# Benchtop digital PCR cell with plate store and plate mover

**Who and why**
- Core laboratories run digital PCR plates in long batches. Today a technician loads each plate by hand, also at night.
- They want an instrument with its own plate store and a robot that carries the plates. They run and repair it themselves.

**What it must do**
- Store at least 50 plates, each reachable in any order.
- Plates: ANSI/SLAS, 127.76 × 85.48 × 14.35 mm, up to 250 g.
- Bring a plate from store to instrument in 12 s.
- Serve a second instrument later: nest up to 500 mm from the mover's axis, anywhere from bench top to 500 mm high.
- After a power cut: nothing drops, and work resumes without clearing plates by hand.
- Stop button: all motion at rest within 1 s.

**Where it stands**
- Bench area 1,700 × 1,000 mm, desk supplies and controls aside; 900 mm under wall cupboards.
- At most 120 kg in all, and 70 kg for any unit carried in.
- 230 V, 1,400 W, IEC C14 inlet; IEC 61010-1. Indoor laboratory, with splashes and wipe-down.

**Modules we buy**
- Imager, 200 × 260 × 260 mm, 9.5 kg. It looks down, and the plate is pressed against its underside.
- Thermal cycler, 136 × 164 mm, 600 W; its block rises 24 mm with up to 300 N.
- Compressor, computer and 19 inch display.

**Service**
- Hand tools only; any axis's electronics changed within an hour; few kinds of spares.

**Business**
- 80 cells a year.
- Manufacturing cost €38,000 a cell; at most €15,000 of tooling in all.
- We assemble, wire and test. In house or at regular suppliers we have moulding, casting, sheet metal, turning, printing, extrusion, milling, stamping, routing, gear cutting, circuit boards and coating.

## Design

## Fifty plates under a cupboard

A plate is 14.35 mm high and is lifted 7 mm off its shelf. At a shelf pitch of 34.5 mm, with 1.21 mm sheet, 11.9 mm stays free above it. Fifteen shelves start 55 mm above the bench and end at 538 mm.

Three racks hold 45 plates, which is too few. With 17 shelves each at this pitch they would hold 51, but the top grip would be at 615 mm, above the 601 mm that the lift reaches. I take four racks of 15: 60 plates. A carousel would need one more driven axis. Fixed racks on an arc of radius 470 mm need none.

## Reaching shelf and tray

| Mover | At the brief's limits | Verdict |
|---|---|---|
| Gantry with a hanging mast | stroke 483 mm above a 538 mm shelf: the raised mast ends at 1,021 mm or more | breaks 900 mm |
| Six-axis arm | several joints carry weight and need brakes; two more axes to buy and repair | loses on cost and spares |
| Level arm on a lifting column | only the lift carries weight | chosen |

The arm measures 215 + 210 + 172 = 597 mm to the plate's centre. The open tray lies 530 mm from the axis, and its wrist position at 372 mm, within the 425 mm of the two links.

## Three units that find each other

One common base plate, 1,431 × 787 × 9.53 mm in aluminium, weighs 29 kg and would bring the cell to about 126 kg. Instead a locating plate carries the racks, and a narrow link runs to the instrument. Two shoulder screws 230 mm apart fix the instrument to it. The heaviest unit is then the instrument, about 60 kg.

Each rack stands on a round and a diamond pin, set off centre so that it fits one way only. The gripper's camera finds a target on each rack. The tray's nest gives 0.4 mm of play a side; an 18-bit ring encoder resolves 0.014 mm at full reach.

## The lift

Arm and payload weigh about 5.2 kg, or 51 N; accelerating at 2 m/s² makes it 61 N. A 20-tooth pulley moves the belt 60 mm a turn, so 1.65 N m gives 2π × 1.65 / 0.06 = 173 N, or 164 N after losses. The 12 mm belt bears 240 N. Strung to 180 N, it carries about 210 N in that acceleration, but about 255 N at the drive's peak near the top: tension or peak must come down.

The spring-applied brake holds 1.5 N m / 9.55 mm = 157 N, three times the weight. A button in the column's side opens it by hand.

One size 20 block runs on a 725 mm rail and takes about 17 N m from the stretched arm. A second block would cut the travel from 635 mm to 570 mm at most.

## Axes

Strain-wave gears would be stiffer, but steppers with toothed belts serve the cost aim, and a belt is a cheap spare. Encoders on the joints themselves take out the belts' stretch.

| Axis | Motor and ratio | Needed | Rated / peak |
|---|---|---|---|
| Base | 0.55 N m, 20:1 | 4.1 N m | 5 / 10 N m |
| Lift | 1.65 N m, 60 mm a turn | 61 N | 82 / 164 N |
| Elbow | 0.48 N m, 15:1 | 3.1 N m | 3.4 / 5.4 N m |
| Wrist | 0.25 N m, 5.7:1 | 0.65 N m | 0.68 / 1.35 N m |
| Jaws | 0.25 N m, pinion radius 4.5 mm | 26 N | 33 / 50 N |
| Tray | 0.26 N m, 8 mm lead | limited to 20 N when running in | 50 / 100 N |

The needs of the first four are estimates before friction. The elbow's peak is set by its belt: 9 mm × 20 N/mm × 30.6 mm = 5.5 N m. That leaves nothing to keep the belt's slack side taut, so it needs a wider belt or a lower peak. The GT2 belts at the motors, with 71 N at the elbow's peak, have yet to be worked out.

The base turns on a crossed roller bearing of 80 × 165 mm. Elbow and wrist each turn on two thin ball bearings round a hollow shaft. The elbow's pair, 17 mm apart, takes about 5 N m, or 300 N each.

## A hand that holds without power

Two racks on one pinion move the jaws together. A spring closes them with about 14 N, 7 N a pad. At a friction of 0.5 that holds 7 N, against a plate of 2.5 N. The stroke of 27.5 mm a jaw is 350° of the pinion, so an encoder that is absolute within one turn always knows the opening.

## Dark, cool and pressed

The tray runs out 200 mm through a slot that a weighted flap shuts. Its nest is open below, so the cycler's block can lift the plate against the imager. The cycler draws air through the floor; a duct leads it to a fan of its own in the rear panel, away from the imager.

## Materials for 80 cells

Twelve printed designs would have to share €15,000 if they were moulded, €1,250 a tool. So there are no moulds. The one hard tool is an extrusion die.

| Pieces | Material | Process | What it asks of the shape |
|---|---|---|---|
| Base ring, turntable, links, gripper body, tray | aluminium 6061-T6 | milled | 5 mm corners in deep pockets |
| Spine | aluminium 6063-T6 | extruded, then milled | one section over 729 mm |
| Rack frames | aluminium 6061-T6 | routed from 12.7 mm plate | flat outline |
| Shelves, 4,800 a year | aluminium 5052-H32 | laser cut, bent | one sheet, no press tool |
| Column's steel covers, hood, rear panel | steel DC01 | laser cut, bent, painted | open bends |
| Chassis, bulkhead, duct | galvanised steel DX51D | laser cut, bent | pressed-in nuts |
| Arm lids, cap, flap | PA12 | powder printed | 2.2 mm walls on the lids |
| Fascias, bezel | ABS | routed | flat faces |
| Joint shafts | stainless steel 303 | turned, ground | round |
| Jaw racks | steel 42CrMo4 | milled, teeth cut | straight teeth |
| Rack feet | acetal | milled | sockets with 2.5 mm lead-in |

Motors, belts, bearings, rails, brake, encoders, slip rings, supplies and the PCR modules are bought.

## Leads through turning joints

One lead carries 42 V and the data bus from the column's controller through an energy chain to the arm, then through slip rings at elbow and wrist. No joint has to unwind. Six identical drive boards serve six axes, so one spare covers them all.

At the stop button the controller brakes all the mover's axes to rest within 0.5 s; timers set to 0.6 s then cut motor power within 0.66 s, whatever the controller does. But its failure would leave base, elbow and wrist coasting once the power is cut. So the stop button must also silence the controller's messages, and each drive board that hears none must brake its own axis; neither is in the model yet. Further contacts of the button stop tray and cycler lift through a safety relay.

## Building and opening it

The column is built on its turntable and lowered onto the base bearing. The arm is bolted to the carriage by four screws. The instrument grows from its chassis up and is wired before the hood goes on.

In service the gripper comes off by two screws in its lid and four from below. Four more open the forearm's motor, belt and board. The column's flared shell comes off for its boards and for the lift belt's tension.

## Check

| Target | Verdict |
|---|---|
| 50 plates | met: 60 |
| 250 g plates | torques suffice at low speed before friction, the wrist's by only 5 %, the elbow's by under 10 %; torque at full speed to be worked out; wrist, elbow and grip to be tested |
| 12 s transfer | to be tested; the tray's 200 mm at 135 mm/s take 1.5 s of it |
| Second instrument | met: 597 mm reach, plate underside up to 593 mm |
| Power cut | brake, grip spring and absolute encoders; the tray finds its zero at a stop; to be tested |
| Stop in 1 s | the mover 0.5 s by design, but not shown if its controller fails, until each drive board brakes its own axis; to be tested, as the arm may leave its path; run-on of tray and cycler lift to be worked out |
| 1,700 × 1,000 mm | met: about 1,500 × 860 mm with rear leads and the folded arm's swing |
| 900 mm high | met: 800 mm |
| 120 kg, 70 kg a unit | about 103 kg with 60 g plates, 114 kg with 250 g plates; heaviest unit about 60 kg; to be weighed |
| 1,400 W | 48 V × 13 A + 24 V × 13 A + 42 V × 3.6 A = 1,087 W, about 1,280 W at a guessed 85 % efficiency; met down to 78 %, which the supplies' data must confirm |
| IEC 61010-1, splashes | missed: a torn lift belt lets the arm fall; chassis, hood and rear panel earthed, labyrinth at the turntable, both to be tested |
| Hand tools, few spares, electronics changed in an hour | screwed covers and one drive board for six axes; the time to be tested |
| €38,000, €15,000 tooling | not costed; served by belts, printing, laser-cut sheet and a single die |

Trade-offs I accept:
- The wrist's rated torque exceeds its need by 5 % before friction. If friction takes more, it needs a stronger motor or less acceleration. The path planner must slow base and elbow when the gripper is turned aside.
- Base, elbow and wrist have no brakes and swing freely without power. One point stays open: how far they coast in a power cut. If a plate can strike a rack, they need a brake that works without mains.
- The lift reaches 34 mm below the bench top. On a closed bench the controller stops the fingers 8 mm above the top, where a held plate touches down.
- The spine's rear wing stands 3 mm behind the column's air slots, so warm air leaves mainly by the arm's slot. The column's temperature is to be tested.
- The instrument's hood lifts off upward by over 500 mm. Under a cupboard the instrument must first be slid out, also to change the tray's board.
- A rack's top shelf leans about 0.7 mm under fifteen full payloads, if the help of the front stay isn't counted.

What I don't accept: the brake holds the arm through the lift belt, so a torn belt lets it fall where people work. Here the design misses its need. Before release the carriage needs a catch that doesn't depend on the belt. What trips it, whether it grips the rail or the spine, and how far the arm falls until it bites have to be worked out, and its hold has to be tested. It may cost some of the lift's travel: the shelves and a nest on the bench take the fingers from 8 to 553 mm, which is 545 of the 635 mm and leaves 90 mm. The model still lacks this catch.

design.py (build123d, millimetres) builds the pieces and their assembly, and ends with product, the parts list, where each made piece names the folder of its shop programs. Part 1 of 5:

FILE: design.py
"""A SCARA plate mover with four plate hotels, docked to a digital PCR instrument."""

import math
from contextlib import contextmanager
from functools import cache

from build123d import *
from build123d.topology import SkipClean


INNER_LINK, FOREARM, HAND = 215, 210, 172  # axis to axis, and wrist to plate centre
LIFT_RANGE = (-34, 601)  # height of the fingers above the bench
OPENING_RANGE = (75.4, 130.4)  # between the pads
TURN = 9
LIFT, ELBOW, WRIST, OPENING = 70, 180, 180, 85.48
PLATE = (127.76, 85.48, 14.35)  # ANSI/SLAS 1 and 2 microplate
NEST_PLAY, GRIP_HEIGHT = 0.4, 8  # the fingers hold a plate this far above its underside

# ---- Screws, ISO metric coarse, and the sockets' M12 x 1
PITCH = {2: 0.4, 2.5: 0.45, 3: 0.5, 4: 0.7, 5: 0.8, 6: 1, 12: 1}
CLEAR = {2: 2.4, 2.5: 2.9, 3: 3.4, 4: 4.5, 5: 5.5, 6: 6.6}
CORNER = 5  # inside corners of deep milled pockets
LEAD_IN, LEAD_HOLE = 0.5, 8
DOWEL_PRESS = 0.02  # a pressed pin's hole is reamed this much under size
CLINCH = {3: (4.2, 6.3, 1.5), 4: (5.4, 7.9, 2)}  # self-clinching nuts: hole, body and its height
STUD_HOLE, STUD_L = 3.99, 10  # flush-head M4 stud

# ---- Belts: pitch, back and land from the pitch line, tooth height; the pulley's groove: depth, root radius, tip radius
GT2 = dict(name="GT2", pitch=2, back=0.38, land=0.254, tooth=0.7, groove=0.76, root=0.6, tip=0.25)
HTD3 = dict(name="HTD 3M", pitch=3, back=0.8, land=0.381, tooth=1.1, groove=1.22, root=0.95, tip=0.4)
GT3 = dict(name="GT3 3M", pitch=3, back=0.88, land=0.381, tooth=1.1, groove=1.14, root=0.9, tip=0.4)  # bears 20 N for each mm of width
# Stages: tooth form, width, teeth of the driving and the driven pulley, teeth of the belt
BASE_FIRST, BASE_SECOND = (GT2, 9, 20, 50, 88), (HTD3, 9, 24, 192, 211)
ELBOW_FIRST, ELBOW_SECOND = (GT2, 9, 16, 60, 98), (GT3, 9, 16, 64, 155)
WRIST_STAGE, LIFT_STAGE = (GT2, 6, 14, 80, 200), (GT3, 12, 20, 20, 480)


def pitch_radius(form, teeth):
    return form["pitch"] * teeth / (2 * math.pi)


def centres(stage):
    """The distance between two pulleys at which their belt is taut."""
    form, _, small, large, teeth = stage
    r1, r2, span = pitch_radius(form, small), pitch_radius(form, large), form["pitch"] * teeth / 2
    for _ in range(30):
        lean = math.asin((r2 - r1) / span)
        span -= (2 * span * math.cos(lean) + math.pi * (r1 + r2) + 2 * lean * (r2 - r1) - form["pitch"] * teeth) / (2 * math.cos(lean))
    return span


def polar(radius, angle):
    return radius * math.cos(math.radians(angle)), radius * math.sin(math.radians(angle))


def circle_of(radius, count, start=0):
    return [polar(radius, start + 360 * k / count) for k in range(count)]


def grid(x, y, dx, dy):
    """The corners of a rectangle about (x, y); two points where one side is 0."""
    return sorted({(x + i * dx / 2, y + j * dy / 2) for i in (-1, 1) for j in (-1, 1)})


# ---- Bought units
MOTOR_ENCODER, MOTOR_FLANGE, MOTOR_THREAD = 4, 5, 4.5  # the encoder, absolute within one turn, is a cap on the rear end
NEMA17 = dict(nema=17, side=42.3, holes=31, pilot=22, pilot_h=2, corner=4.5, thread=3, encoder=MOTOR_ENCODER)
NEMA23 = dict(nema=23, side=56.4, holes=47.14, pilot=38.1, pilot_h=1.6, corner=4, thread=0, encoder=MOTOR_ENCODER)
BASE_MOTOR = dict(NEMA23, length=41, shaft=6.35, out=21, torque=0.55, amps=2.8, grams=480)
LIFT_MOTOR = dict(NEMA23, nema=24, side=60, length=56, shaft=8, out=32, journal=10, torque=1.65, amps=2.8, grams=850)
ELBOW_MOTOR = dict(NEMA17, length=40, shaft=5, out=20, torque=0.48, amps=1.8, grams=290)
WRIST_MOTOR = dict(NEMA17, length=25, shaft=5, out=17, torque=0.25, amps=1.5, grams=160, encoder=0)  # the wrist's ring encoder closes its loop
GRIP_MOTOR = dict(NEMA17, length=25, shaft=5, out=7, torque=0.25, amps=1.5, grams=175)
TRAY_MOTOR = dict(NEMA17, length=34, shaft=8, out=255, torque=0.26, amps=1.5, grams=230)
RAIL20 = dict(w=20, h=17.5, waist=14.6, pitch=60, screw=5, screw_l=16, hole=6, head=9.5, sink=8.5, top=30, gap=4.6, block=(77.5, 44), holes=(36, 32), deep=6)
RAIL12 = dict(w=12, h=8, waist=10, pitch=25, screw=3, screw_l=8, hole=3.5, head=6, sink=4.5, top=13, gap=3, block=(45.4, 27), holes=(20, 20), deep=3.5)
RAIL7 = dict(w=7, h=4.8, waist=5.8, pitch=15, screw=2, screw_l=5, hole=2.4, head=4.2, sink=2.3, top=8, gap=1.5, block=(30.8, 17), holes=(13, 12), deep=2.5)
MAIN_BEARING = dict(bore=80, outer=165, width=22, rollers=124, roller=8.8, inner_pcd=97, outer_pcd=148, holes=10, sink=5.4)
JACK_D, JACK_OUTER, JACK_W, JACK_FLANGE = 8, 19, 6, (22, 1.5)  # F698 flanged bearing
JACK_PROUD = 0.4  # its inner ring is wider by this at each face
JACK_STAND = JACK_FLANGE[1] + JACK_PROUD
JACK_SEAT, FLAT = JACK_OUTER - 0.01, 0.5  # pressed in; depth of a shaft's flat
BEARING_W = 7  # 6805 and 6806
OUTBOARD = (8, 16, 5)  # 688
BRAKE = dict(d=56, length=18, pcd=48)
RELEASE = dict(pivot=12, pin=3, arm=70, width=6, t=1.5, button=14, swing=3)  # the brake's hand lever
BOARD_T, BOARD_CORNER = 1.6, 2
DRIVE_BOARD, DRIVE_HOLES = (54, 32), grid(0, 0, 47, 0)
DRIVE_PLUGS = {"in": (-9, -11.5), "out": (9, -11.5), "motor": (-11, 11.5), "encoder": (2, 11.5), "sense": (13, 11.5)}
CONTROLLER, CONTROLLER_HOLES = (160, 50), grid(0, 0, 152, 42)
# No plug stands along the edge that the belt's keeper passes.
CONTROLLER_PLUGS = {"base": (-70, 0), "brake": (46, 20), "resistor": (62, 20), "lift drive": (-58, 20), "arm": (-40, 20), "base drive": (-22, 20)}
PLUG_H = 9.8  # a mated JST XH; its pins stand 1.8 under the board
RESISTOR, COUPLER = (30, 100, 15), (6, 15, 16)

# ---- Encoder and slip ring, the same on base, elbow and wrist; heights from the encoder ring's face
ENCODER_RING = (42, 34, 1.5)
READER_GAP, READER_T, BRIDGE_T = 0.8, 3, 2.66
BRIDGE_Z = READER_GAP + READER_T
BRIDGE_HOLES, READER_HOLES, SLIP_HOLES = grid(36, 0, 0, 16), grid(19.5, 0, 0, 9), grid(0, 0, 0, 19)
SLIP_D, SLIP_L, SLIP_FLANGE, SLIP_ROTOR = 12.5, 19, (24, 2), 5
SLIP_Z = BRIDGE_Z - SLIP_FLANGE[1]  # its flange hangs under the bridge, which leaves its leads 6 to turn in under the cover
SLIP_END = SLIP_Z - SLIP_L
SLIP_BORE, WEB_TOP, WEB_BOTTOM = 13.5, SLIP_END - 0.5, SLIP_END - SLIP_ROTOR

# ---- Base ring
BASE_R, BASE_H, RIM_H, RIM_W = 168, 30, 33, 4
BASE_CAVITY_R, BASE_FLOOR = 153, 6
BEARING_Z, PEDESTAL_Z, PEDESTAL_R, POST_R = 9, 10.5, 94.5, 25  # the pedestal's ledge guides the base belt
BASE_ENCODER_Z = 32.7
BAYS, BAY_W, BAY_BACK, BAY_SILL = (45, 135, 225, 315), 86, 156.5, 5
VENT_W, VENT_AT, VENT_SILL = 10.5, 30, 15  # too narrow for a finger
BENCH_HOLES, HAND_HOLE = circle_of(160.5, 4, 15), ((126, 0), 70, 40)
PLUGGED = ("Power socket", "Stop socket")
SOCKET_Z, SOCKET_THREAD, SOCKET_NOSE, LEAD_PLUG_L = 20, 5, 9, 36
SOCKETS = {"Power socket": (85, BASE_R), "Stop socket": (95, BASE_R), "Host socket": (225, BAY_BACK), "Service socket": (315, BAY_BACK)}
CHANNELS, CHANNEL_W, CHANNEL_H, CHANNEL_R = (90, 225, 315), 12, 4.5, 147  # cable ways under the ring
DOCK_T = 9.53
CLEAT, CLEAT_SCREW_Z, CLEAT_HOLES = (12, 24, 16), 8, grid(BASE_R + 6, 0, 0, 15)
PLATE_CLEATS, LINK_CLEATS, SPARE_CLEATS = (68, 112), (155,), (203, 337)
RING_PULLEY_TOP, RING_PULLEY_HOLES = 22, circle_of(86.2, 6)

# ---- Turntable and column, in the turntable's frame: the column stands toward -y
DISC_R, DISC_Z, DISC_TOP, DISC_EDGE = 163, 31, 43, 4
WELL_R, WELL_BORE = 56, 60
RELIEF_R, RELIEF, DISC_SUNK = 87.5, 1, 1.3  # over the bearing's fixed ring; the screws' heads lie deeper still
CENTRE_COVER_R, CENTRE_COVER_T, CENTRE_COVER_HOLES = 77, 3.04, circle_of(68, 3, 90)
HEIGHT, COLUMN_TOP = 800, 772
BACK_R, SIDE_X, SEAM_X, SEAM_W = 158, 72, -2.25, 2
FRONT_Y = -62
FLARE_X, FLARE_Z, FLARE_R = -61, 860, 5200  # the flared side is an arc, upright at FLARE_Z
COVER_T, COVER_BEND, COVER_GAP, BLUE_T = 1.52, 4, 0.3, 3
INSIDE_Y = FRONT_Y - COVER_T
DISC_SEAM = (1.587, 0.5)  # across the turntable, in line with the column's front
SLOTS, SLOT_Z, SLOT_PITCH, SLOT_H, SLOT_X = 19, 87, 36, 4, (11.5, 58)
GROOVE_Z, GROOVE_TOOL, GROOVE_DEPTH = 85, 3.175, 0.8
RIB_HEIGHTS, RIB_T, RIB_W, RIB_REACH = {"Foot rib": 80, "Middle rib": 400, "Top rib": 715}, 12, 9, 32
CAP_CROWN, CAP_HOLES = [(-66, 797), (-15, HEIGHT), (77, 792)], [(45, -88), (45, -122), (-21, -134)]
LID_WALL, LID_SEAT = 2.2, 3

# Lift
BLADE_X, BLADE_Z, BLADE_TAIL = (15, 25), (83, 165), -141.5  # heights on the arm count from the fingers
BLADE_GAP, BLOCK_SUNK = 0.8, 1
RAIL_X, RAIL_Y, RAIL_L = BLADE_X[1] + RAIL20["top"], -99, 725
RAIL_Z = (DISC_TOP + COLUMN_TOP) / 2
BLOCK_Z = sum(BLADE_Z) / 2
BLOCK_HOLES = grid(RAIL_Y, BLOCK_Z, RAIL20["holes"][1], RAIL20["holes"][0])
SPINE_SCREWS, SPINE_DOWELS = [(33, -69.5), (63.5, -69.5), (63, -128.5), (0, -151)], [(63.7, -79), (63.7, -119)]
SPINE_BOSS_Y, SPINE_WALL_X = -146, 57.5
SIDE_SCREWS = [(y, 90 + 158 * k) for y in (-70, -126) for k in range(5)]
RAIL_SHOULDER = (2, 3)  # the rail's reference edge lies against it
BELT_X, LIFT_Y, LIFT_MOTOR_Z = 1, -94, 74.5
LIFT_SLIDE = (-3, 6)  # the motor goes up to let the belt over the idler's flange, and down: 1 for its stretch, 0.5 for tolerances, 1.5 for running in
MOTOR_WELL_X, MOTOR_WELL_DEPTH = (-75, -17.5), 2  # in the turntable, under the lift motor
DRAW_AT = (BELT_X, LIFT_Y - 21.5)  # the screw that draws yoke and motor down
IDLER_Z = LIFT_MOTOR_Z + centres(LIFT_STAGE)
BRACKET_X, BRACKET_T, BRACKET_TOP, BRACKET_BACK, BRACKET_REACH = -10, 8, 134, -124, -72
BRACKET_MID = BRACKET_X - BRACKET_T / 2
BRACKET_FEET = grid(BRACKET_MID, LIFT_Y, 0, 28)
YOKE_X, YOKE_HALF, YOKE_INSIDE, YOKE_WALL, YOKE_FOOT = 9.2, 12.5, 13, 4, (9, 6)
SCALE_AT, SCALE = (-129, 410), (10, 700, 1.7)  # an absolute magnetic tape on the spine's wall
SCALE_READER_AT, SCALE_READER, SCALE_READER_PITCH = (SCALE_AT[0], 116.5), (14, 40, 30), 13  # on the blade, 0.8 from the tape
SCALE_READER_HOLES, SCALE_LEAD_Y = grid(*SCALE_READER_AT, 0, SCALE_READER_PITCH), -136
HEAD_T, HEAD_WALL, HEAD_BOTTOM = 8, (-36, -16.25), 734
HEAD_RECESS = JACK_STAND + JACK_PROUD  # the outer bearing's flange lies under the brake
BRAKE_HOLES = [(LIFT_Y + y, IDLER_Z + z) for y, z in circle_of(BRAKE["pcd"] / 2, 3, 30)]
RELEASE_AT = (LIFT_Y, IDLER_Z - RELEASE["arm"])  # the lever's button lies flush in the side cover
BUMPER, BUMPER_PITCH = (16, 5), 17  # a pair meets the blade's edge 1 beyond each end of the lift
LOWER_BUMPERS, UPPER_BUMPERS = (grid(sum(BLADE_X) / 2, y, 0, BUMPER_PITCH) for y in (-104.5, -125))
JAW_Z, JAW_TEETH, JAW_BACK, JAW_LEFT, KEEPER_T = 136.5, 7, LIFT_Y - 6, -5.3, 3
JAW_HOLES = grid(LIFT_Y, JAW_Z, 0, 10)
LEAD_Z, LEAD_W, LEAD_DEPTH = 153, 7, 5.6  # the arm's cable lies in a groove of the blade
FACE_Y, FACE_HALF, FACE_TOP, TONGUE = (-58, -48), 52, 175, 3
FACE_BOTTOM = BLADE_Z[0] + 2  # face and blade's nose stay clear of the centre cover while the bumpers give
FACE_SCREWS = [92 + 16 * k for k in range(4)]
ROOT_SCREWS, ROOT_DOWELS = grid(0, 158.5, 80, 17), grid(0, 158.5, 56, 0)
CHAIN_Y, CHAIN_R, CHAIN_SECTION, CHAIN_STRAIGHT = -134, 24, (12, 14), 344
CHAIN_MOVING_Z, CHAIN_FIXED_Z, CHAIN_TAB = 128, 430, 14
CHAIN_X = BLADE_X[0] - CHAIN_SECTION[0] / 2
ANCHOR_X, ANCHOR_T = CHAIN_X - 2 * CHAIN_R + CHAIN_SECTION[0] / 2, 1.9
ANCHOR_HOLES = grid(-1, CHAIN_FIXED_Z + CHAIN_TAB / 2, 12, 0)
PANEL_SCREWS = [(BRACKET_MID, 73), (BRACKET_MID, 114), (sum(HEAD_WALL) / 2, 750)]
PANEL_BOARDS_X, STANDOFF = -34, 8
COLUMN_DRIVES_Z, CONTROLLER_Z, RESISTOR_Z = (235, 305), 505, 650
RESISTOR_HOLES = grid(0, 0, 0, RESISTOR[1] - 14)
CLIP, CLIP_SPOTS = (11, 10, 9), [*((1.5, z) for z in (120, 175, 260, 340)), (PANEL_BOARDS_X, 392)]

# Base drive
BASE_SLIDE = 2  # each way along the first belt
BASE_MOTOR_AT = (BRACKET_MID - NEMA23["holes"] / 2 - BASE_SLIDE, LIFT_Y)
NUT_BAR, NUT_BAR_NOTCH = (55, 8, 4.76), (28, 6)  # two bars take the motor's screws, and slide with it in notches of the bracket
BASE_JACK_ANGLE = math.degrees(math.atan2(BASE_MOTOR_AT[1], BASE_MOTOR_AT[0]) - math.acos(
    (math.hypot(*BASE_MOTOR_AT) ** 2 + centres(BASE_SECOND) ** 2 - centres(BASE_FIRST) ** 2) / (2 * math.hypot(*BASE_MOTOR_AT) * centres(BASE_SECOND))))
BASE_JACK = polar(centres(BASE_SECOND), BASE_JACK_ANGLE)
JACK_R, JACK_EARS, JACK_SLIDE = 12.5, 19.5, 2
WASHER = (4.3, 9, 0.8)
BASE_JACK_Z, BASE_JACK_EAR = (DISC_Z, 104), (DISC_TOP, 51)

# ---- Inner link: x runs from the base axis to the elbow
ROOT_X, ROOT_HALF, ROOT_WALL, ELBOW_R = FACE_Y[1], 58, 10, 38
LINK_Z, LINK_FLOOR, LINK_TOP, LINK_WALL = 138, 143, 175, 3.5
LINK_LID_CROWN = [(-52, 192), (60, 190.5), (160, 186), (257, 182)]
BELLY_CROWN = [(-52, 116.5), (20, 115.7), (65, 117), (125, 126.3), (190, 130), (257, 130.5)]
BELLY_END, SEAM = 176, 0.4  # the belly ends short of the forearm, and drops past it
LINK_BOSSES = [(10, 48.5), (10, -48.5), (135, 38.5), (135, -38.5)]
ELBOW_JACK_X, ELBOW_JACK_Z, ELBOW_JACK_EAR = INNER_LINK - centres(ELBOW_SECOND), (LINK_FLOOR, 155.5), (LINK_FLOOR, 149)
ELBOW_MOTOR_AT = (ELBOW_JACK_X - math.sqrt(centres(ELBOW_FIRST) ** 2 - 12 ** 2), 12)
LINK_BOARD = (130, 147)
# A hollow joint: journal, seat, lower bearing, spacers' length, housing's boss and its underside, keeper screws' circle, pulley's face
ELBOW_JOINT = dict(d=30, seat=42, z=131, spacer=10, boss=30, bottom=129, keeper=25, face=169.5, stage=ELBOW_SECOND)
WRIST_JOINT = dict(d=25, seat=37, z=65.5, spacer=2, boss=27, bottom=64, keeper=22.5, face=92, stage=WRIST_STAGE)
SHOULDER, SHAFT_BORE = 1.7, 12
NIP, JOURNAL_K5 = 0.1, 0.006  # the bearings stand proud of their housing, so that the keeper clamps them; a journal's oversize
PRELOAD = 0.1  # the inner spacer is ground this much shorter than the outer, which takes the play out of both bearings
BEARING_KEEPER_T, PULLEY_HUB, PULLEY_SCREWS = 2.66, 3.5, circle_of(9.75, 4, 45)

# ---- Forearm: x runs from the elbow to the wrist
FOREARM_R, FOREARM_Z, FOREARM_WALL, FOREARM_EDGE = (37, 31), 74, 3, 3
FOREARM_TOP, FOREARM_LEDGE, FOREARM_PAD = WRIST_JOINT["face"] + BRIDGE_Z, 93, 81.5
FOREARM_LID_CROWN = [(-41, 121.5), (20, 123.5), (80, 123.2), (125, 115.5), (175, 107.4), (245, 104.7)]
COLLAR_END, COLLAR_BOSS, LID_BOSSES = 34, (-32.5, 0), grid(100, 0, 0, 64) + grid(146, 0, 0, 56)
FOREARM_BOSSES = [COLLAR_BOSS, *LID_BOSSES]
WRIST_MOTOR_X, WRIST_PLATE_T = FOREARM - centres(WRIST_STAGE), 2.28
WRIST_PLATE_HOLES = grid(WRIST_MOTOR_X, 0, 24, 52)
FOREARM_BOARD = (116, 95.5)  # its pins clear the belt by 1.6
SPIGOT_H, ELBOW_ROOM = 2, (24, 120)  # the cable turns in this room
ELBOW_FLANGE, ELBOW_FLANGE_HOLES, ELBOW_NECK, ELBOW_SPIGOT = (54, 5), circle_of(23, 6, 30), 36, 28
SPIGOT_SEAT, LEAD_WAY, COLLAR_SCREW_Z = 3, 11, 85

# ---- Gripper: x runs from the wrist to the plate
HAND_Z, HAND_FLOOR, HAND_TOP, HAND_WALL, HAND_EDGE = 22, 25, 58, 3.45, 3
HAND_FRONT, HAND_HALF = 93, 60
HAND_LID_CROWN = [(-35, 62.6), (0, 62.6), (28, 63.4), (47, 71.6), (70, 72.3), (97, 71.6)]
HAND_BOSSES = grid(66, 0, 0, 110)
WRIST_FLANGE, WRIST_FLANGE_Z, WRIST_FLANGE_HOLES, WRIST_SUNK = (55, 4.5), 54, grid(0, 0, 22, 41.5), 1.5
HAND_BOARD = (9, 31)
PINION_X, PINION_TEETH, MODULE, PINION_Z = 66, 18, 0.5, (33, 37.5)
PINION_R = MODULE * PINION_TEETH / 2
GRIP_RAIL_X, GRIP_RAIL_L, RACK_T, RACK_GAPS, RACK_HALF = 14, 60, 4, 23, 18.25
RACK_Z = HAND_FLOOR + RAIL7["top"]
GRIP_LEDGE, GRIP_PLATE_T, GRIP_PLATE_HOLES = 37.8, 2.28, grid(PINION_X, 0, 37, 81)
FINGER_T, PAD_T, FINGER_TIP, PAD = 4.76, 1.5, 200, (173, 2.5, 50, 8)
MID_OPENING = sum(OPENING_RANGE) / 2
FINGER_Y = MID_OPENING / 2 + PAD_T + FINGER_T / 2  # at half stroke
FINGER_ROOT, FINGER_PIN, FINGER_HOLES, FINGER_DOWELS = 22, 2.5, grid(0, FINGER_Y, 7, 0), grid(0, FINGER_Y, 16.5, 0)
JAW_STOPS = grid(PINION_X + GRIP_RAIL_X + 6, 0, 0, (OPENING_RANGE[1] - OPENING_RANGE[0]) / 2 + RAIL7["block"][0] + 3)  # pins of 3 at both ends of the left block's way
SPRING_POST_Y, SPRING_ANCHOR_Y, SPRING_PIN, SPRING_Z, SPRING_D, SPRING_WIRE = 48, -33, 2.5, 29, 7.2, 0.8
EYE_Y, EYE_Z, EYE_HOLES, EYE_D = 34, 50.5, 16, 8  # camera and plate sensor

# ---- Hotels: x runs outward from the plates' centre
HOTEL_R, HOTEL_ANGLES = 470, [91.3 + 17.4 * (1.5 - k) for k in range(4)]
HOTEL_W, HOTEL_TOP, FRAME_X, FRAME_T, FRAME_EDGE = 107, 681, 68, 12.7, 3
SHELVES, SHELF_Z, SHELF_PITCH, SHELF_T = 15, 55, 34.5, 1.21
ROOF_Z = SHELF_Z + SHELVES * SHELF_PITCH
SHELF_HOLES, ROOF_HOLES = grid(0, 18, 88, 0), [(16 * k, 17) for k in (-1, 0, 1)]
FOOT_T, FOOT_FRONT, FOOT_HALF = 19.05, -62, 62
FOOT_PINS, FOOT_SOCKET, FOOT_LEAD = [(-25, 40), (40, -20)], (6.1, 10), 2.5  # a round and a diamond pin, off the centre so that a hotel goes on one way only
FOOT_SCREWS, HOLD_DOWN, HOLD_DOWN_Z = grid(0, DOCK_T + FOOT_T / 2, 70, 0), (-50, 0), 21.5
STAY_D, STAY_X, STAY_Y = 6, -45, 57.5
TARGET, TARGET_X, TARGET_EDGE = (40, 56, 14), -36, 6
TARGET_HOLES = grid(TARGET_X, 0, 0, 30)
DUCT_W, DUCT_H, DUCT_MOUTH = 14, 5.5, ((-22, 22), (212, 265))  # two leads run under the locating plate
DOCK_EDGE = [(303, 389), (291, 490), (-312, 476), (-311, 388)]  # the locating plate's outer corners
LINK_EDGE = [(-370, 396), (-272, 304), (-237, 210), (-224, 126)]
LINK_SCREWS = (14, 48)  # along the link's near edge
LINK_TAIL, LINK_TAIL_END = (449, 475), -975  # it runs on behind the instrument
DOCK_PINS, DOCK_BAR_SCREWS = grid(-835, sum(LINK_TAIL) / 2, 230, 0), grid(-835, 431, 230, 0)
DOCK_BAR_T, DOCK_BAR_LEAD = 4.76, 1.5  # 3.7 over the link, and 2.4 once the shortest rubber feet have settled

# ---- Instrument
CASE_X, CASE_Y, CASE_Z = (-1128, -622), (-215, 445), (18, 556)
CASE_MID = sum(CASE_Y) / 2
HOOD_T, PAN_T, CASE_BEND = 1.52, 1.9, 2
CASE_FLOOR = CASE_Z[0] + PAN_T
BEZEL_X, UPPER_X, LOWER_X, FASCIA_SPLIT = -598, -570, -584, 243
SILL_SCREWS, FRONT_SCREWS, REAR_SCREWS = [(-986, 30), (-823, 30), (-688, 30)], [(-639, 40), (-639, 199), (-639, 509)], [(-1095, 156)]
FASCIA_SCREWS = {"lower": grid(CASE_MID, 135, 622, 150), "upper": grid(CASE_MID, 400, 622, 250)}
EDGE_SCREWS = [((BEZEL_X + LOWER_X) / 2, 30)]  # in the lower fascia's sides
PAN_SCREWS = [CASE_MID + 250 * k for k in (-1, 0, 1)]
FEET, FOOT_D = grid(-874, CASE_MID, 404, 604), 40
INLET_AT, INLET = (-1094, 90), (38, 101)
INLET_EARS, INLET_STUD_PITCH, INLET_DEPTH = (44, 124, 3), 115, 30  # it stands behind the rear panel's flange
INLET_STUDS = grid(*INLET_AT, 0, INLET_STUD_PITCH)
AIR_SLOTS, PLUG_AT = (-667, 52, 34, 6, 19), (-724, 46)
SPACER_AT = grid(CASE_MID, 143, 570, 0)
FAN, FANS = (120, 105), {"Fan": ((CASE_MID, 330), 25), "Cycler fan": ((176, 88), 38)}  # side and screws; place and depth
GRILLE_W, GRILLE_PITCH, CASE_GRILLE = 4, 7, (-810, 45)  # each fan draws through a grille of its own in the floor
REAR_SOCKETS = {"Network socket": (300, 60), "Tray stop socket": (335, 60)}
FUSE_AT, FUSE_L = (335, 120), 32
STOP_RELAY_AT, STOP_RELAY, STOP_RELAY_HOLES = (365, 300), (45, 76, 111), grid(0, 0, 0, 60)
SCREEN_AT, SCREEN, SCREEN_SEAM = (CASE_MID, 394), (410, 236), (600, 276, GROOVE_TOOL, GROOVE_DEPTH)
DOOR_AT, DOOR, DOOR_GRIP, FASCIA_HOLE = (-43, 112), (266, 152, 3), (90, 14, 1.5), (375, 65)
DOOR_SCREWS = grid(*DOOR_AT, DOOR[0] - 18, DOOR[1] - 18)
NEST_AT, NEST_Z, TRAY_TRAVEL = (-700, 176), 205, 200
TRAY_X, TRAY_W, TRAY_Z, NEST_LEAD = (-885, LOWER_X - 3.5), 128, (196, 209), 2.5
TRAY_SLOT = (NEST_AT[1], 207.5, TRAY_W + 6, 26)  # a plate passes, a finger doesn't
FLAP_T, FLAP_Z, FLAP_PIVOT, FLAP_OPEN = 3, (172, 223.5), (LOWER_X - 3.5, 189), 80
FLAP_WEIGHT, FLAP_FRAME_W, FLAP_FRAME_Z = (FLAP_PIVOT[0] - 4, FLAP_PIVOT[1] - 12), 146, (167, 228)
# The instrument's inside
DECK_T, DECK_TOP = 6.35, TRAY_Z[0] - RAIL12["top"]
DECK_AT, DECK = (-795, 176), (330, 260)
DECK_POSTS, POST_D = grid(-805, DECK_AT[1], 280, 230), 16
TRAY_RAIL_AT, TRAY_RAIL_L, TRAY_BLOCK_X = (-762.5, 126), 255, -863
TRAY_STOPS = grid(TRAY_BLOCK_X + TRAY_TRAVEL / 2, TRAY_RAIL_AT[1] + 10, TRAY_TRAVEL + RAIL12["block"][0] + 10, 0)  # 2 beyond each end
SCREW_Y, SCREW_Z, SCREW_LEAD, TRAY_MOTOR_X = 262, 210, 8, -902
NUT_X, NUT_HOLES, NUT_BLOCK_HOLES = (-878, -862), grid(0, 0, 16, 0), grid(-870, 222, 0, 18)
ANGLE_HOLES = grid(TRAY_MOTOR_X - 14, SCREW_Y, 0, 56)
TRAY_BOARD = (-925, 165)
EARTH_STUDS, REAR_STUD, HOOD_STUD = {"inlet": (-1092, -150), "rear": (-1060, 385), "hood": (-1020, 385)}, (385, 80), (-1020, 80)
CYCLER_HOLES, IMAGER_HOLES = grid(*NEST_AT, 0, 140), grid(-745, 186, 90, 220)
MODULES = {"Instrument supply": ((-1010, -70), (130, 220, 65)), "Pump module": ((-790, -80), (200, 160, 150)), "Computer": ((-830, 368), (200, 110, 180))}
CYCLER_X, CYCLER_W, BLOCK_LIFT = (-771, -635), 164, 24
GASKET_SIDE, GASKET_T, GASKET_SQUEEZE, FAN_BORE = 128, 6, 2, FAN[0] - 4
AIR_DUCT_X = (CASE_X[0] + PAN_T + FANS["Cycler fan"][1] + GASKET_T - GASKET_SQUEEZE, CYCLER_X[0] - 0.5)
AIR_DUCT_W, AIR_DUCT_TOP, AIR_DUCT_T, AIR_DUCT_SLIT = 144, 154, 1.21, 0.2
AIR_DUCT_SCREWS = grid(sum(AIR_DUCT_X) / 2, NEST_AT[1], 270, AIR_DUCT_W + 24)


# ---- Features. They work on the part that is being built; a hole goes into the face that its place looks out of.
UP, DOWN = (Align.CENTER, Align.CENTER, Align.MIN), (Align.CENTER, Align.CENTER, Align.MAX)
CUT, KEEP = Mode.SUBTRACT, Mode.INTERSECT


def on_z(z, points, way=1):
    return [Plane((x, y, z), (1, 0, 0), (0, 0, way)).location for x, y in points]


def on_x(x, points, way=1):
    return [Plane((x, y, z), (0, 1, 0), (way, 0, 0)).location for y, z in points]


def on_y(y, points, way=1):
    return [Plane((x, y, z), (1, 0, 0), (0, way, 0)).location for x, z in points]


def shifted(points, x, y=0):
    return [(a + x, b + y) for a, b in points]


def bore(places, d, depth, lead=0):
    with Locations(*places):
        Cylinder(d / 2, depth, align=DOWN, mode=CUT)
        if lead:
            Cone(d / 2, d / 2 + lead, lead, align=DOWN, mode=CUT)


def tapped(places, d, depth):
    """A blind thread, with the tap drill's run-out under it."""
    bore(places, d, depth)
    bore(places, d - PITCH[d], depth + 2 * PITCH[d])


def countersunk(places, d, depth, sunk=0):
    """For an ISO 10642 head."""
    bore(places, CLEAR[d], depth, (2.24 * d - CLEAR[d]) / 2 + sunk)


def block(x, y, z, mode=Mode.ADD):
    with Locations((sum(x) / 2, sum(y) / 2, sum(z) / 2)):
        Box(abs(x[1] - x[0]), abs(y[1] - y[0]), abs(z[1] - z[0]), mode=mode)


def post(points, radius, z0, z1, mode=Mode.ADD):
    with Locations(*on_z(z0, points)):
        Cylinder(radius, z1 - z0, align=UP, mode=mode)


def slab(sketch, start, end, mode=Mode.ADD, plane=Plane.XY):
    extrude(plane.offset(start) * sketch, end - start, dir=plane.z_dir, mode=mode)


ALONG_X = Plane.YZ  # sketches of (y, z), drawn out along x
ALONG_Y = Plane.XZ  # sketches of (x, z), drawn out along -y


def span(middle, length):
    return middle - length / 2, middle + length / 2


def oblong(x, y, radius=0):
    with BuildSketch() as sketch:
        with Locations((sum(x) / 2, sum(y) / 2)):
            RectangleRounded(x[1] - x[0], y[1] - y[0], radius) if radius else Rectangle(x[1] - x[0], y[1] - y[0])
    return sketch.sketch


def slots(points, length, width, angle=0):
    with BuildSketch() as sketch:
        with Locations(*points):
            SlotOverall(length, width, rotation=angle)
    return sketch.sketch


def outline(points):
    """A polygon of (x, y) or (x, y, corner radius)."""
    with BuildSketch() as sketch:
        corners = [p[:2] for p in points]
        turning = sum(a[0] * b[1] - a[1] * b[0] for a, b in zip(corners, corners[1:] + corners[:1]))
        Polygon(*(corners if turning > 0 else corners[::-1]), align=None)
        for x, y, radius in (p for p in points if len(p) > 2):
            fillet(sketch.vertices().sort_by_distance((x, y, 0))[0], radius)
    return sketch.sketch


def mirrored(half):
    """The whole of an outline that is symmetric about the x axis."""
    return half + [(p[0], -p[1], *p[2:]) for p in reversed(half)]


def normals(circles):
    """Where a taut band leaves each circle (x, y, r) for the next, as the angle of its outward normal."""
    pairs = zip(circles, circles[1:] + circles[:1])
    return [math.atan2(b[1] - a[1], b[0] - a[0]) - math.acos((a[2] - b[2]) / math.dist(a[:2], b[:2])) for a, b in pairs]


def around(circles, inset=0):
    """The face inside a band laid anticlockwise round circles; one of negative radius lies outside it."""
    leave = normals(circles)
    spot = lambda c, angle: (c[0] + (c[2] - inset) * math.cos(angle), c[1] + (c[2] - inset) * math.sin(angle))
    with BuildSketch() as sketch:
        with BuildLine():
            for k, circle in enumerate(circles):
                sweep = (leave[k] - leave[k - 1]) % math.tau - (math.tau if circle[2] < 0 else 0)
                ThreePointArc(*(spot(circle, leave[k - 1] + sweep * t) for t in (0, 0.5, 1)))
                Line(spot(circle, leave[k]), spot(circles[(k + 1) % len(circles)], leave[k]))
        make_face()
    return sketch.sketch


def pocket(floor, bosses=(), less=(), within=None, boss_r=4.5):
    """A pocket's floor less its wall bosses and ledges, with the corners that a cutter leaves."""
    with BuildSketch() as sketch:
        add(floor)
        if within:
            add(within, mode=KEEP)
        for x, y in bosses:
            with Locations(Location((x, y), math.copysign(90, y) if y else 180)):
                Circle(boss_r, mode=CUT)
        for ledge in less:
            add(ledge, mode=CUT)
        face = sketch.face()
        inside = lambda v: sum(face.is_inside((v.X + x, v.Y + y, 0)) for x, y in circle_of(0.2, 24, 4))
        fillet([v for v in sketch.vertices() if inside(v) < 11], CORNER)
    return sketch.sketch


def crowned(plan, crown, rim, edge, inset=0):
    """A solid over plan, from the flat rim to a curved crown, with its edge rounded; with inset, the room inside it."""
    way = math.copysign(1, crown[0][1] - rim)
    ridge = Edge.make_spline([Vector(x, 0, z - way * inset) for x, z in crown])
    top = Face.make_surface_from_array_of_points([[(p.X, y, p.Z) for p in (ridge @ (k / 12) for k in range(13))] for y in (-200, 0, 200)], tol=0.05)
    with BuildPart() as body:
        slab(plan(inset), *sorted((rim, rim + way * 60)))
        add(Solid.extrude(top, (0, 0, way * 100)), mode=CUT)
        roof = max((f for f in body.faces() if f.normal_at().Z * way > 0.5), key=lambda f: f.area)
        fillet(roof.edges(), edge - inset)
    return body.part


def lid(plan, crown, rim, edge, screws, seat=None, inserts=()):
    """A printed shell with a counterbored pillar for each M3 screw, and a blind one for each insert; the pillars stand on the rim's plane, or on seat."""
    way, seat = int(math.copysign(1, crown[0][1] - rim)), seat or rim
    outer = crowned(plan, crown, rim, edge)
    with BuildPart() as room:
        add(crowned(plan, crown, rim, edge, LID_WALL))
        post([*screws, *inserts], 4.8, *sorted((seat, seat + way * 50)), CUT)
    with BuildPart() as shell:
        add(outer)
        add(room.part, mode=CUT)
        bore(on_z(seat, screws, -way), CLEAR[3], 50)
        bore(on_z(seat + way * LID_SEAT, screws, -way), 6.2, 50)
        if inserts:
            bore(on_z(seat, inserts, -way), 4, 7)
    return shell.part


def flange(start, end, normal, t, radius, length, angle=90, shape=None):
    """A bend and its leg on a sheet's edge from start to end, on the face toward which it folds; the sheet lies to the left.
    shape: the leg's outline (along the edge, up the leg) where it isn't a rectangle."""
    start, along, normal = Vector(start), Vector(end) - Vector(start), Vector(normal)
    hinge = Axis(start + normal * radius, -along)
    root = Face(Wire.make_polygon([start, start + along, start + along - normal * t, start - normal * t]))
    add(Solid.revolve(root, angle, hinge))
    corners = shape or [(0, 0), (along.length, 0), (along.length, length), (0, length)]
    leg = Solid.extrude(Plane(start, along, -normal) * outline(corners).face(), -normal * t)
    add(leg.rotate(hinge, angle))


def turned(profile):
    """A round piece from its half section (radius, z)."""
    revolve(Plane.XZ * outline(profile), Axis.Z)


def tube(inner, outer, z0, z1, edge=0.3):
    """The half section of a tube or, without a bore, of a rod, with its edges broken."""
    inside = [(inner, z1 - edge), (inner, z0 + edge), (inner + edge, z0)] if inner else [(0, z1), (0, z0)]
    return inside + [(outer - edge, z0), (outer, z0 + edge), (outer, z1 - edge), (outer - edge, z1)] + [(inner + edge, z1)] * bool(inner)


def toothed(form, teeth):
    """Each groove is a root arc that runs out through a tip radius on either side."""
    outer, root, tip = pitch_radius(form, teeth) - form["land"], form["root"], form["tip"]
    low, high = outer - form["groove"] + root, outer - tip  # where their centres lie
    turn = math.degrees(math.acos((low ** 2 + high ** 2 - (root + tip) ** 2) / (2 * low * high)))
    arcs = []
    for at in (360 * k / teeth for k in range(teeth)):
        centre, flanks = Vector(*polar(low, at)), []
        for side in (-turn, turn):
            corner, land = Vector(*polar(high, at + side)), Vector(*polar(outer, at + side))
            flanks.append(corner + (centre - corner).normalized() * tip)
            arcs.append(Edge.make_three_point_arc(land, corner + (land + flanks[-1] - 2 * corner).normalized() * tip, flanks[-1]))
        arcs.append(Edge.make_three_point_arc(flanks[0], polar(low - root, at), flanks[1]))
        arcs.append(Edge.make_three_point_arc(*(polar(outer, at + a) for a in (turn, 180 / teeth, 360 / teeth - turn))))
    with BuildSketch() as sketch:
        add(Face(Wire(arcs)))
    return sketch.sketch


# ---- Base
def radial(angle, radius, z):
    return Rot(0, 0, angle) * on_x(radius, [(0, z)])[0]


def make_base_ring():
    with BuildPart() as ring:
        post([(0, 0)], BASE_R, 0, RIM_H)
        post([(0, 0)], BASE_R - RIM_W, BASE_H, RIM_H, CUT)  # the turntable's edge runs in this labyrinth
        post([(0, 0)], BASE_CAVITY_R, BASE_FLOOR, RIM_H, CUT)
        post([(0, 0)], PEDESTAL_R, BASE_FLOOR, PEDESTAL_Z)
        bore(on_z(PEDESTAL_Z, [(0, 0)]), MAIN_BEARING["outer"], PEDESTAL_Z - BEARING_Z, LEAD_IN)
        post([(0, 0)], MAIN_BEARING["rollers"] / 2 + 5, BASE_FLOOR, BEARING_Z, CUT)
        post([(0, 0)], POST_R, BASE_FLOOR, BASE_ENCODER_Z)
        face = on_z(BASE_ENCODER_Z, [(0, 0)])
        bore(face, ENCODER_RING[0] + 0.1, ENCODER_RING[2])
        bore(face, SLIP_BORE, -WEB_TOP)
        bore(face, SLIP_ROTOR + 0.1, BASE_ENCODER_Z)
        bore(on_z(0, [(0, 0)], -1), 30, BASE_ENCODER_Z + WEB_BOTTOM)
        for angle in BAYS:
            turn = Rot(0, 0, angle)
            slab(turn * oblong((BAY_BACK, 200), span(0, BAY_W), CORNER), BAY_SILL, RIM_H, CUT)
            side = VENT_AT if angle % 180 == 45 else -VENT_AT
            slab(turn * oblong((140, 200), span(side, VENT_W)), VENT_SILL, RIM_H, CUT)
        for angle in CHANNELS:
            slab(slots([polar(CHANNEL_R / 2, angle)], CHANNEL_R + CHANNEL_W, CHANNEL_W, angle), 0, CHANNEL_H, CUT)
            slab(slots([polar(CHANNEL_R - 0.5, angle)], 36, CHANNEL_W, angle + 90), 0, BASE_FLOOR, CUT)
        slab(slots([HAND_HOLE[0]], *HAND_HOLE[1:], 90), 0, BASE_FLOOR, CUT)  # the base belt is hooked over its pinion through this
        tapped(on_z(0, BENCH_HOLES, -1), 6, 12)  # for bolts through the bench
        bore(on_z(BEARING_Z, circle_of(MAIN_BEARING["outer_pcd"] / 2, MAIN_BEARING["holes"])), 5, BEARING_Z)
        bore(on_z(PEDESTAL_Z, RING_PULLEY_HOLES), 3, PEDESTAL_Z)
        bore([radial(angle, radius, SOCKET_Z) for angle, radius in SOCKETS.values()], 12, 17)  # M12 x 1
        tapped([radial(angle, BASE_R, DOCK_T + CLEAT_SCREW_Z) for angle in PLATE_CLEATS + LINK_CLEATS + SPARE_CLEATS], 5, 9)
    return ring.part


def make_dock_cleat():
    with BuildPart() as cleat:
        slab(oblong((BASE_R - 5, BASE_R + CLEAT[0]), span(0, CLEAT[1]), 3), 0, CLEAT[2])
        post([(0, 0)], BASE_R, 0, CLEAT[2], CUT)
        bore(on_z(CLEAT[2], CLEAT_HOLES), CLEAR[4], CLEAT[2])
        countersunk([radial(0, BASE_R + CLEAT[0], CLEAT_SCREW_Z)], 5, CLEAT[0] + 1)
    return cleat.part


def make_ring_pulley():
    with BuildPart() as pulley:
        slab(toothed(HTD3, BASE_SECOND[3]), PEDESTAL_Z, RING_PULLEY_TOP)
        bore(on_z(RING_PULLEY_TOP, [(0, 0)]), MAIN_BEARING["outer"] + 0.1, RING_PULLEY_TOP)
        bore(on_z(RING_PULLEY_TOP, RING_PULLEY_HOLES), CLEAR[3], RING_PULLEY_TOP)
    return pulley.part


BASE_JACK_SCREWS = grid(*BASE_JACK, 0, 2 * JACK_EARS)
WELL_Z = BASE_ENCODER_Z + BRIDGE_Z
BEARING_SCREWS = circle_of(MAIN_BEARING["inner_pcd"] / 2, MAIN_BEARING["holes"])


def make_turntable():
    with BuildPart() as disc:
        post([(0, 0)], DISC_R, DISC_Z, DISC_TOP)
        fillet(disc.edges().group_by(Axis.Z)[-1], DISC_EDGE)
        post([(0, 0)], RELIEF_R, DISC_Z, DISC_Z + RELIEF, CUT)
        post([(0, 0)], MAIN_BEARING["rollers"] / 2 - 5, DISC_Z, DISC_Z + RELIEF)
        post([(0, 0)], MAIN_BEARING["bore"] / 2 - 0.01, DISC_Z - 4, DISC_Z)
        chamfer(disc.edges().group_by(Axis.Z)[0], LEAD_IN)
        post([(0, 0)], WELL_R, WELL_Z, DISC_TOP, CUT)
        slab(slots([(0, -60)], 34, 10, 90), WELL_Z, DISC_TOP, CUT)  # cable way into the column
        slab(oblong(MOTOR_WELL_X, span(LIFT_Y, LIFT_MOTOR["side"]), 3.3), DISC_TOP - MOTOR_WELL_DEPTH, DISC_TOP, CUT)
        block(span(0, 2 * DISC_R), (FRONT_Y, FRONT_Y + DISC_SEAM[0]), (DISC_TOP - DISC_SEAM[1], DISC_TOP), CUT)
        bore(on_z(WELL_Z, [(0, 0)]), WELL_BORE, 20)
        bore(on_z(WELL_Z, BEARING_SCREWS), CLEAR[5], 20)
        bore(on_z(WELL_Z, [(y, x) for x, y in BRIDGE_HOLES]), 3, 20)
        bore(on_z(DISC_TOP, CENTRE_COVER_HOLES), 3, 20)
        bore(on_z(DISC_TOP, [BASE_JACK]), 2 * (JACK_R + JACK_SLIDE) + 1, 20)
        bore(on_z(DISC_TOP, BASE_JACK_SCREWS), 4, 20)
        bore(on_z(DISC_TOP, [DRAW_AT]), 5, 20)
        bore(on_z(DISC_TOP, SPINE_DOWELS), 4 - DOWEL_PRESS, 20)
        bore(on_z(DISC_TOP, [(-60, -134)]), 16, 20)  # air rises through it from the base's inlets
        countersunk(on_z(DISC_Z, SPINE_SCREWS, -1), 6, 20, DISC_SUNK)
        countersunk(on_z(DISC_Z, BRACKET_FEET, -1), 4, 20, DISC_SUNK)
    return disc.part


def make_centre_cover():
    with BuildPart() as cover:
        post([(0, 0)], CENTRE_COVER_R, 0, CENTRE_COVER_T)
        block((-100, 100), (-100, FRONT_Y + 0.5), (0, 10), CUT)
        countersunk(on_z(CENTRE_COVER_T, CENTRE_COVER_HOLES), 3, 10)
    return cover.part


def make_encoder_bridge():
    with BuildPart() as bridge:
        slab(around([(0, 0, 13), *[(x, y, 5) for x, y in BRIDGE_HOLES]]), 0, BRIDGE_T)
        bore(on_z(BRIDGE_T, [(0, 0)]), SLIP_D - 1, BRIDGE_T)  # the stator's leads come up through it
        bore(on_z(BRIDGE_T, SLIP_HOLES), 2.5, BRIDGE_T)
        bore(on_z(BRIDGE_T, READER_HOLES), CLEAR[2], BRIDGE_T)
        bore(on_z(BRIDGE_T, BRIDGE_HOLES), CLEAR[3], BRIDGE_T)
    return bridge.part


def jack_housing(heights, ears):
    """Two flanged bearings sit in one reamed bore. It slides along its open slots to tension the second belt; the motor then slides in its own to tension the first."""
    with BuildPart() as housing:
        post([(0, 0)], JACK_R, *heights)
        slab(oblong(span(0, 2 * JACK_EARS + WASHER[1]), span(0, 2 * JACK_R + 1), 6), *ears)
        bore(on_z(heights[1], [(0, 0)]) + on_z(heights[0], [(0, 0)], -1), JACK_SEAT, 100, 0.3)
        slab(slots(grid(0, 0, 2 * JACK_EARS + 10, 0), 10 + CLEAR[4] + 2 * JACK_SLIDE, CLEAR[4]), *ears, CUT)
    return housing.part


def make_base_jack_housing():
    return jack_housing(BASE_JACK_Z, BASE_JACK_EAR)


def make_elbow_jack_housing():
    return jack_housing(ELBOW_JACK_Z, ELBOW_JACK_EAR)


JACK_OVERHANG, JACK_JOURNAL = 21.5, JACK_D - 0.02  # the bearings slide on, with retaining compound
JACKSHAFTS = {  # the ends, and the housing's faces
    "base": ((BASE_JACK_Z[0] - JACK_OVERHANG, BASE_JACK_Z[1] + JACK_OVERHANG), BASE_JACK_Z),
    "elbow": ((ELBOW_JACK_Z[0] - JACK_OVERHANG, ELBOW_JACK_Z[1] + JACK_OVERHANG), ELBOW_JACK_Z),
    "idler": ((HEAD_WALL[0] - BRAKE["length"], YOKE_X), (HEAD_WALL[0] + HEAD_RECESS, HEAD_WALL[1]))}


def round_piece(profile):
    with BuildPart() as piece:
        turned(profile)
    return piece.part


def flatted_shaft(ends, faces):
    """Both ends have a flat, up to the bearings."""
    with BuildPart() as shaft:
        turned(tube(0, JACK_JOURNAL / 2, *ends, LEAD_IN))
        for end in ((ends[0], faces[0] - JACK_STAND), (faces[1] + JACK_STAND, ends[1])):
            block((JACK_D / 2 - FLAT, JACK_D), span(0, JACK_D), end, CUT)
    return shaft.part


def make_base_jackshaft():
    return flatted_shaft(*JACKSHAFTS["base"])


def make_elbow_jackshaft():
    return flatted_shaft(*JACKSHAFTS["elbow"])


def make_idler_shaft():
    return flatted_shaft(*JACKSHAFTS["idler"])


# ---- Column
def on_arc(x, radius):
    return x, -math.sqrt(radius ** 2 - x ** 2)


def flare_x(z, inset=0):
    return FLARE_X - FLARE_R + math.sqrt((FLARE_R + inset) ** 2 - (FLARE_Z - z) ** 2)

def rail_holes(rail, length):
    count = int((length - 2 * rail["head"]) // rail["pitch"]) + 1
    return [rail["pitch"] * (k - (count - 1) / 2) for k in range(count)]


RAIL_SCREWS = [(RAIL_Y, RAIL_Z + s) for s in rail_holes(RAIL20, RAIL_L)]
SPINE_X, SPINE_FRONT = SIDE_X - COVER_T, INSIDE_Y


def spine_section():
    """A box for the rail, a front wing, and a rear wing whose lipped rib takes the edges of both curved covers."""
    seam, seat, wing = span(SEAM_X, SEAM_W), (RAIL_Y - RAIL20["w"] / 2, RAIL_Y + RAIL20["w"] / 2 + 2), (BACK_R - 8, BACK_R - 4.5)
    lip, behind = RAIL_X - RAIL_SHOULDER[0], seat[0] - RAIL_SHOULDER[1]
    with BuildSketch() as section:
        with BuildLine():
            Polyline(on_arc(SPINE_WALL_X, wing[0]), (SPINE_WALL_X, behind), (lip, behind), (lip, seat[0]), (RAIL_X, seat[0]), (RAIL_X, seat[1]), (SPINE_WALL_X, seat[1]), (SPINE_WALL_X, -75.5),
                     (BLADE_X[1] + 1.5, -75.5), (BLADE_X[1] + 1.5, SPINE_FRONT), (SPINE_X - 3, SPINE_FRONT), (SPINE_X, SPINE_FRONT - 3), on_arc(SPINE_X, wing[1]))
            RadiusArc(on_arc(SPINE_X, wing[1]), on_arc(8, wing[1]), wing[1])
            Polyline(on_arc(8, wing[1]), on_arc(8, BACK_R - COVER_T - 0.05), (seam[1], COVER_T + 0.05 - BACK_R), (seam[1], -BACK_R - 0.15), (seam[1] + 1.5, -BACK_R - 0.15),
                     (seam[1] + 1.5, -BACK_R - 1.2), (seam[0] - 1.5, -BACK_R - 1.2), (seam[0] - 1.5, -BACK_R - 0.15), (seam[0], -BACK_R - 0.15),
                     on_arc(seam[0], BACK_R - BLUE_T - 0.15), on_arc(-12, BACK_R - BLUE_T - 0.15), (-12, SPINE_BOSS_Y), (10, SPINE_BOSS_Y), on_arc(12, wing[0]))
            RadiusArc(on_arc(12, wing[0]), on_arc(SPINE_WALL_X, wing[0]), -wing[0])
        make_face()
        add(oblong((39.5, 57), (-72.5, -66.5), 2), mode=CUT)
        add(oblong((63, SPINE_X - 3), (-114, -84), 2), mode=CUT)
    return section.sketch


def make_spine():
    with BuildPart() as spine:
        slab(spine_section(), DISC_TOP, COLUMN_TOP)
        bore(on_x(RAIL_X, RAIL_SCREWS, -1), 5, 9)
        tapped(on_z(DISC_TOP, SPINE_SCREWS, -1), 6, 16)
        bore(on_z(DISC_TOP, SPINE_DOWELS, -1), 4.02, 10)
        with Locations(*on_z(DISC_TOP + 10, SPINE_DOWELS)):
            Cone(1.9, 0, 1.15, align=UP, mode=CUT)  # the drill's point
        tapped(on_z(COLUMN_TOP, SPINE_SCREWS[:3]), 5, 14)
        tapped(on_x(SPINE_X, SIDE_SCREWS), 3, 8)
        tapped(on_y(SPINE_BOSS_Y, ANCHOR_HOLES), 3, 5)
    return spine.part


def column_plan(inset=0, left=-30):
    """The column's section: a flat front, an upright side, and a back that is concentric with the base."""
    r = COVER_BEND + COVER_T
    corner = lambda x: (*on_arc(x, math.hypot(BACK_R - r, 4)), r)
    return around([(0, 0, BACK_R), corner(SIDE_X - r), (SIDE_X - r, FRONT_Y - r, r), (left + r, FRONT_Y - r, r), corner(left + r)], inset)


def back_band(x0, x1, profile):
    """A profile (radius, z) swept round the column's back between two values of x."""
    start, end = (math.degrees(math.asin(x / BACK_R)) for x in (x0, x1))
    revolve(Plane.XZ.rotated((0, 0, start - 90)) * profile, Axis.Z, end - start, mode=CUT)
    return start - 90, end - 90


def make_vent_cover():
    heights = [SLOT_Z + SLOT_PITCH * k for k in range(SLOTS)]
    with BuildPart() as cover:
        slab(column_plan(), DISC_TOP, COLUMN_TOP)
        slab(column_plan(COVER_T), DISC_TOP, COLUMN_TOP, CUT)
        block((-100, SEAM_X + SEAM_W / 2 + 0.1), (-200, 0), (0, HEIGHT), CUT)
        block((-100, BLADE_X[1] + BLADE_GAP), (-100, 0), (0, HEIGHT), CUT)
        for z in heights:
            ends = back_band(*SLOT_X, oblong(span(BACK_R, 10), span(z, SLOT_H)))
            bore([radial(angle, BACK_R + 5, z) for angle in ends], SLOT_H, 10)
        bore(on_x(SIDE_X, SIDE_SCREWS), CLEAR[3], COVER_T)
    levels = [0, *heights[::3], HEIGHT]
    bays = [cover.part & Pos(0, 0, low) * Box(400, 400, high - low, align=UP) for low, high in zip(levels, levels[1:])]
    with SkipClean():  # one sheet, with its long faces kept in bays, which stay round between the slots
        return Part() + bays


GROOVE_HEIGHTS = [GROOVE_Z + SLOT_PITCH * k for k in range(SLOTS)]
BLUE_SEAM = SEAM_X - SEAM_W / 2 - 0.1
COVER_STATIONS = [DISC_TOP + (COLUMN_TOP - DISC_TOP) * k / 12 for k in range(13)]


def make_blue_cover():
    edge = lambda x, z, radius: (x * radius / BACK_R, on_arc(x, BACK_R)[1] * radius / BACK_R, z)
    with BuildPart() as cover:
        post([(0, 0)], BACK_R, DISC_TOP, COLUMN_TOP)
        post([(0, 0)], BACK_R - BLUE_T, DISC_TOP, COLUMN_TOP, CUT)
        stations = [DISC_TOP - 20, *COVER_STATIONS[1:-1], COLUMN_TOP + 20]
        corners = lambda z: [edge(flare_x(z, COVER_T), z, 120), edge(flare_x(z, COVER_T), z, 200), edge(BLUE_SEAM, z, 200), edge(BLUE_SEAM, z, 120)]
        loft([Face(Wire.make_polygon(corners(z))) for z in stations], mode=KEEP)
        with Locations(*[(0, 0, z) for z in GROOVE_HEIGHTS]):
            Torus(BACK_R + GROOVE_TOOL / 2 - GROOVE_DEPTH, GROOVE_TOOL / 2, mode=CUT)
    return cover.part


def flare_side(inset=0):
    """What lies inside the flared side, as a face of (x, z)."""
    low, high = DISC_TOP, COLUMN_TOP
    with BuildSketch() as side:
        with BuildLine():
            edge = ThreePointArc(*[(flare_x(z, inset), z) for z in (low, (low + high) / 2, high)])
            Polyline(edge @ 0, (100, low), (100, high), edge @ 1)
        make_face()
    return side.sketch


def make_side_cover():
    with BuildPart() as cover:
        slab(flare_side(), -FRONT_Y, 200, plane=ALONG_Y)
        slab(flare_side(COVER_T), 0, 200, CUT, ALONG_Y)
        with BuildSketch(ALONG_X.offset(-200)):
            with BuildLine():
                back = Spline([(on_arc(flare_x(z), BACK_R)[1], z) for z in COVER_STATIONS])
                Polyline(back @ 0, (0, DISC_TOP), (0, COLUMN_TOP), back @ 1)
            make_face()
        extrude(amount=300, dir=(1, 0, 0), mode=KEEP)
        block((-200, 0), (-200, 0), (0, DISC_TOP + COVER_GAP), CUT)
        bore(on_x(flare_x(RELEASE_AT[1]) - 5, [RELEASE_AT], -1), RELEASE["button"] + 2, 10)
    return cover.part


RIB_SCREWS = [(round(flare_x(z)) + 22, z) for z in RIB_HEIGHTS.values()]
COLUMN_STANDOFFS = [(PANEL_BOARDS_X + y, z + x) for z in COLUMN_DRIVES_Z for x, y in DRIVE_HOLES] + [(PANEL_BOARDS_X + y, CONTROLLER_Z + x) for x, y in CONTROLLER_HOLES]
RESISTOR_SCREWS = shifted(RESISTOR_HOLES, PANEL_BOARDS_X, RESISTOR_Z)


def make_front_panel():
    root = BLADE_X[0] - BLADE_GAP - 2 * COVER_T
    with BuildPart() as panel:
        slab(flare_side(COVER_T + 0.2), -FRONT_Y, -INSIDE_Y, plane=ALONG_Y)
        block((root, 200), (-100, 0), (0, HEIGHT), CUT)
        flange((root, INSIDE_Y, DISC_TOP), (root, INSIDE_Y, COLUMN_TOP), (0, -1, 0), COVER_T, COVER_T, 9)
        block((-6, 6), (-100, 0), (0, DISC_TOP + 2.5), CUT)  # the cable from the slip ring passes under it
        bore(on_y(FRONT_Y, PANEL_SCREWS + RIB_SCREWS + RESISTOR_SCREWS), CLEAR[3], COVER_T)
        bore(on_y(FRONT_Y, COLUMN_STANDOFFS), 4.2, COVER_T)
    return panel.part


def cover_rib(z):
    """Ties the front panel, the side cover and the blue cover together."""
    x = flare_x(z)
    with BuildPart() as rib:
        slab(flare_side(COVER_T + 0.05), -INSIDE_Y, 200, plane=ALONG_Y)
        block((-200, x + RIB_REACH), (-200, 0), span(z, RIB_T), KEEP)
        post([(0, 0)], BACK_R - BLUE_T - 0.05, 0, HEIGHT, KEEP)
        with BuildSketch(Plane.XY.offset(z - RIB_T)):
            Circle(BACK_R - BLUE_T - RIB_W + 1)
            add(oblong((x + COVER_T + RIB_W, 0), (-200, INSIDE_Y - RIB_W)), mode=KEEP)
        extrude(amount=2 * RIB_T, mode=CUT)
        bore(on_y(INSIDE_Y, [(round(x) + 22, z)]), 4, 7)  # for a heat-set M3 insert
    return rib.part


def make_foot_rib():
    return cover_rib(RIB_HEIGHTS["Foot rib"])


def make_middle_rib():
    return cover_rib(RIB_HEIGHTS["Middle rib"])


def make_top_rib():
    return cover_rib(RIB_HEIGHTS["Top rib"])


def make_cap():
    plan = lambda inset: column_plan(inset - 1, flare_x(COLUMN_TOP))
    return lid(plan, CAP_CROWN, COLUMN_TOP + COVER_GAP, 4.5, CAP_HOLES, COLUMN_TOP + HEAD_T)


# Three screws clamp the lift motor, all within a straight driver's reach on the built column; its lower front corner lies behind the base jack.
LIFT_MOTOR_SCREWS = [(y, z) for y, z in grid(LIFT_Y, LIFT_MOTOR_Z, NEMA23["holes"], NEMA23["holes"]) if y < LIFT_Y or z > LIFT_MOTOR_Z]
BASE_MOTOR_SCREWS = grid(*BASE_MOTOR_AT, NEMA23["holes"], NEMA23["holes"])
BRACKET_UNDERSIDE = BRACKET_TOP - BRACKET_T
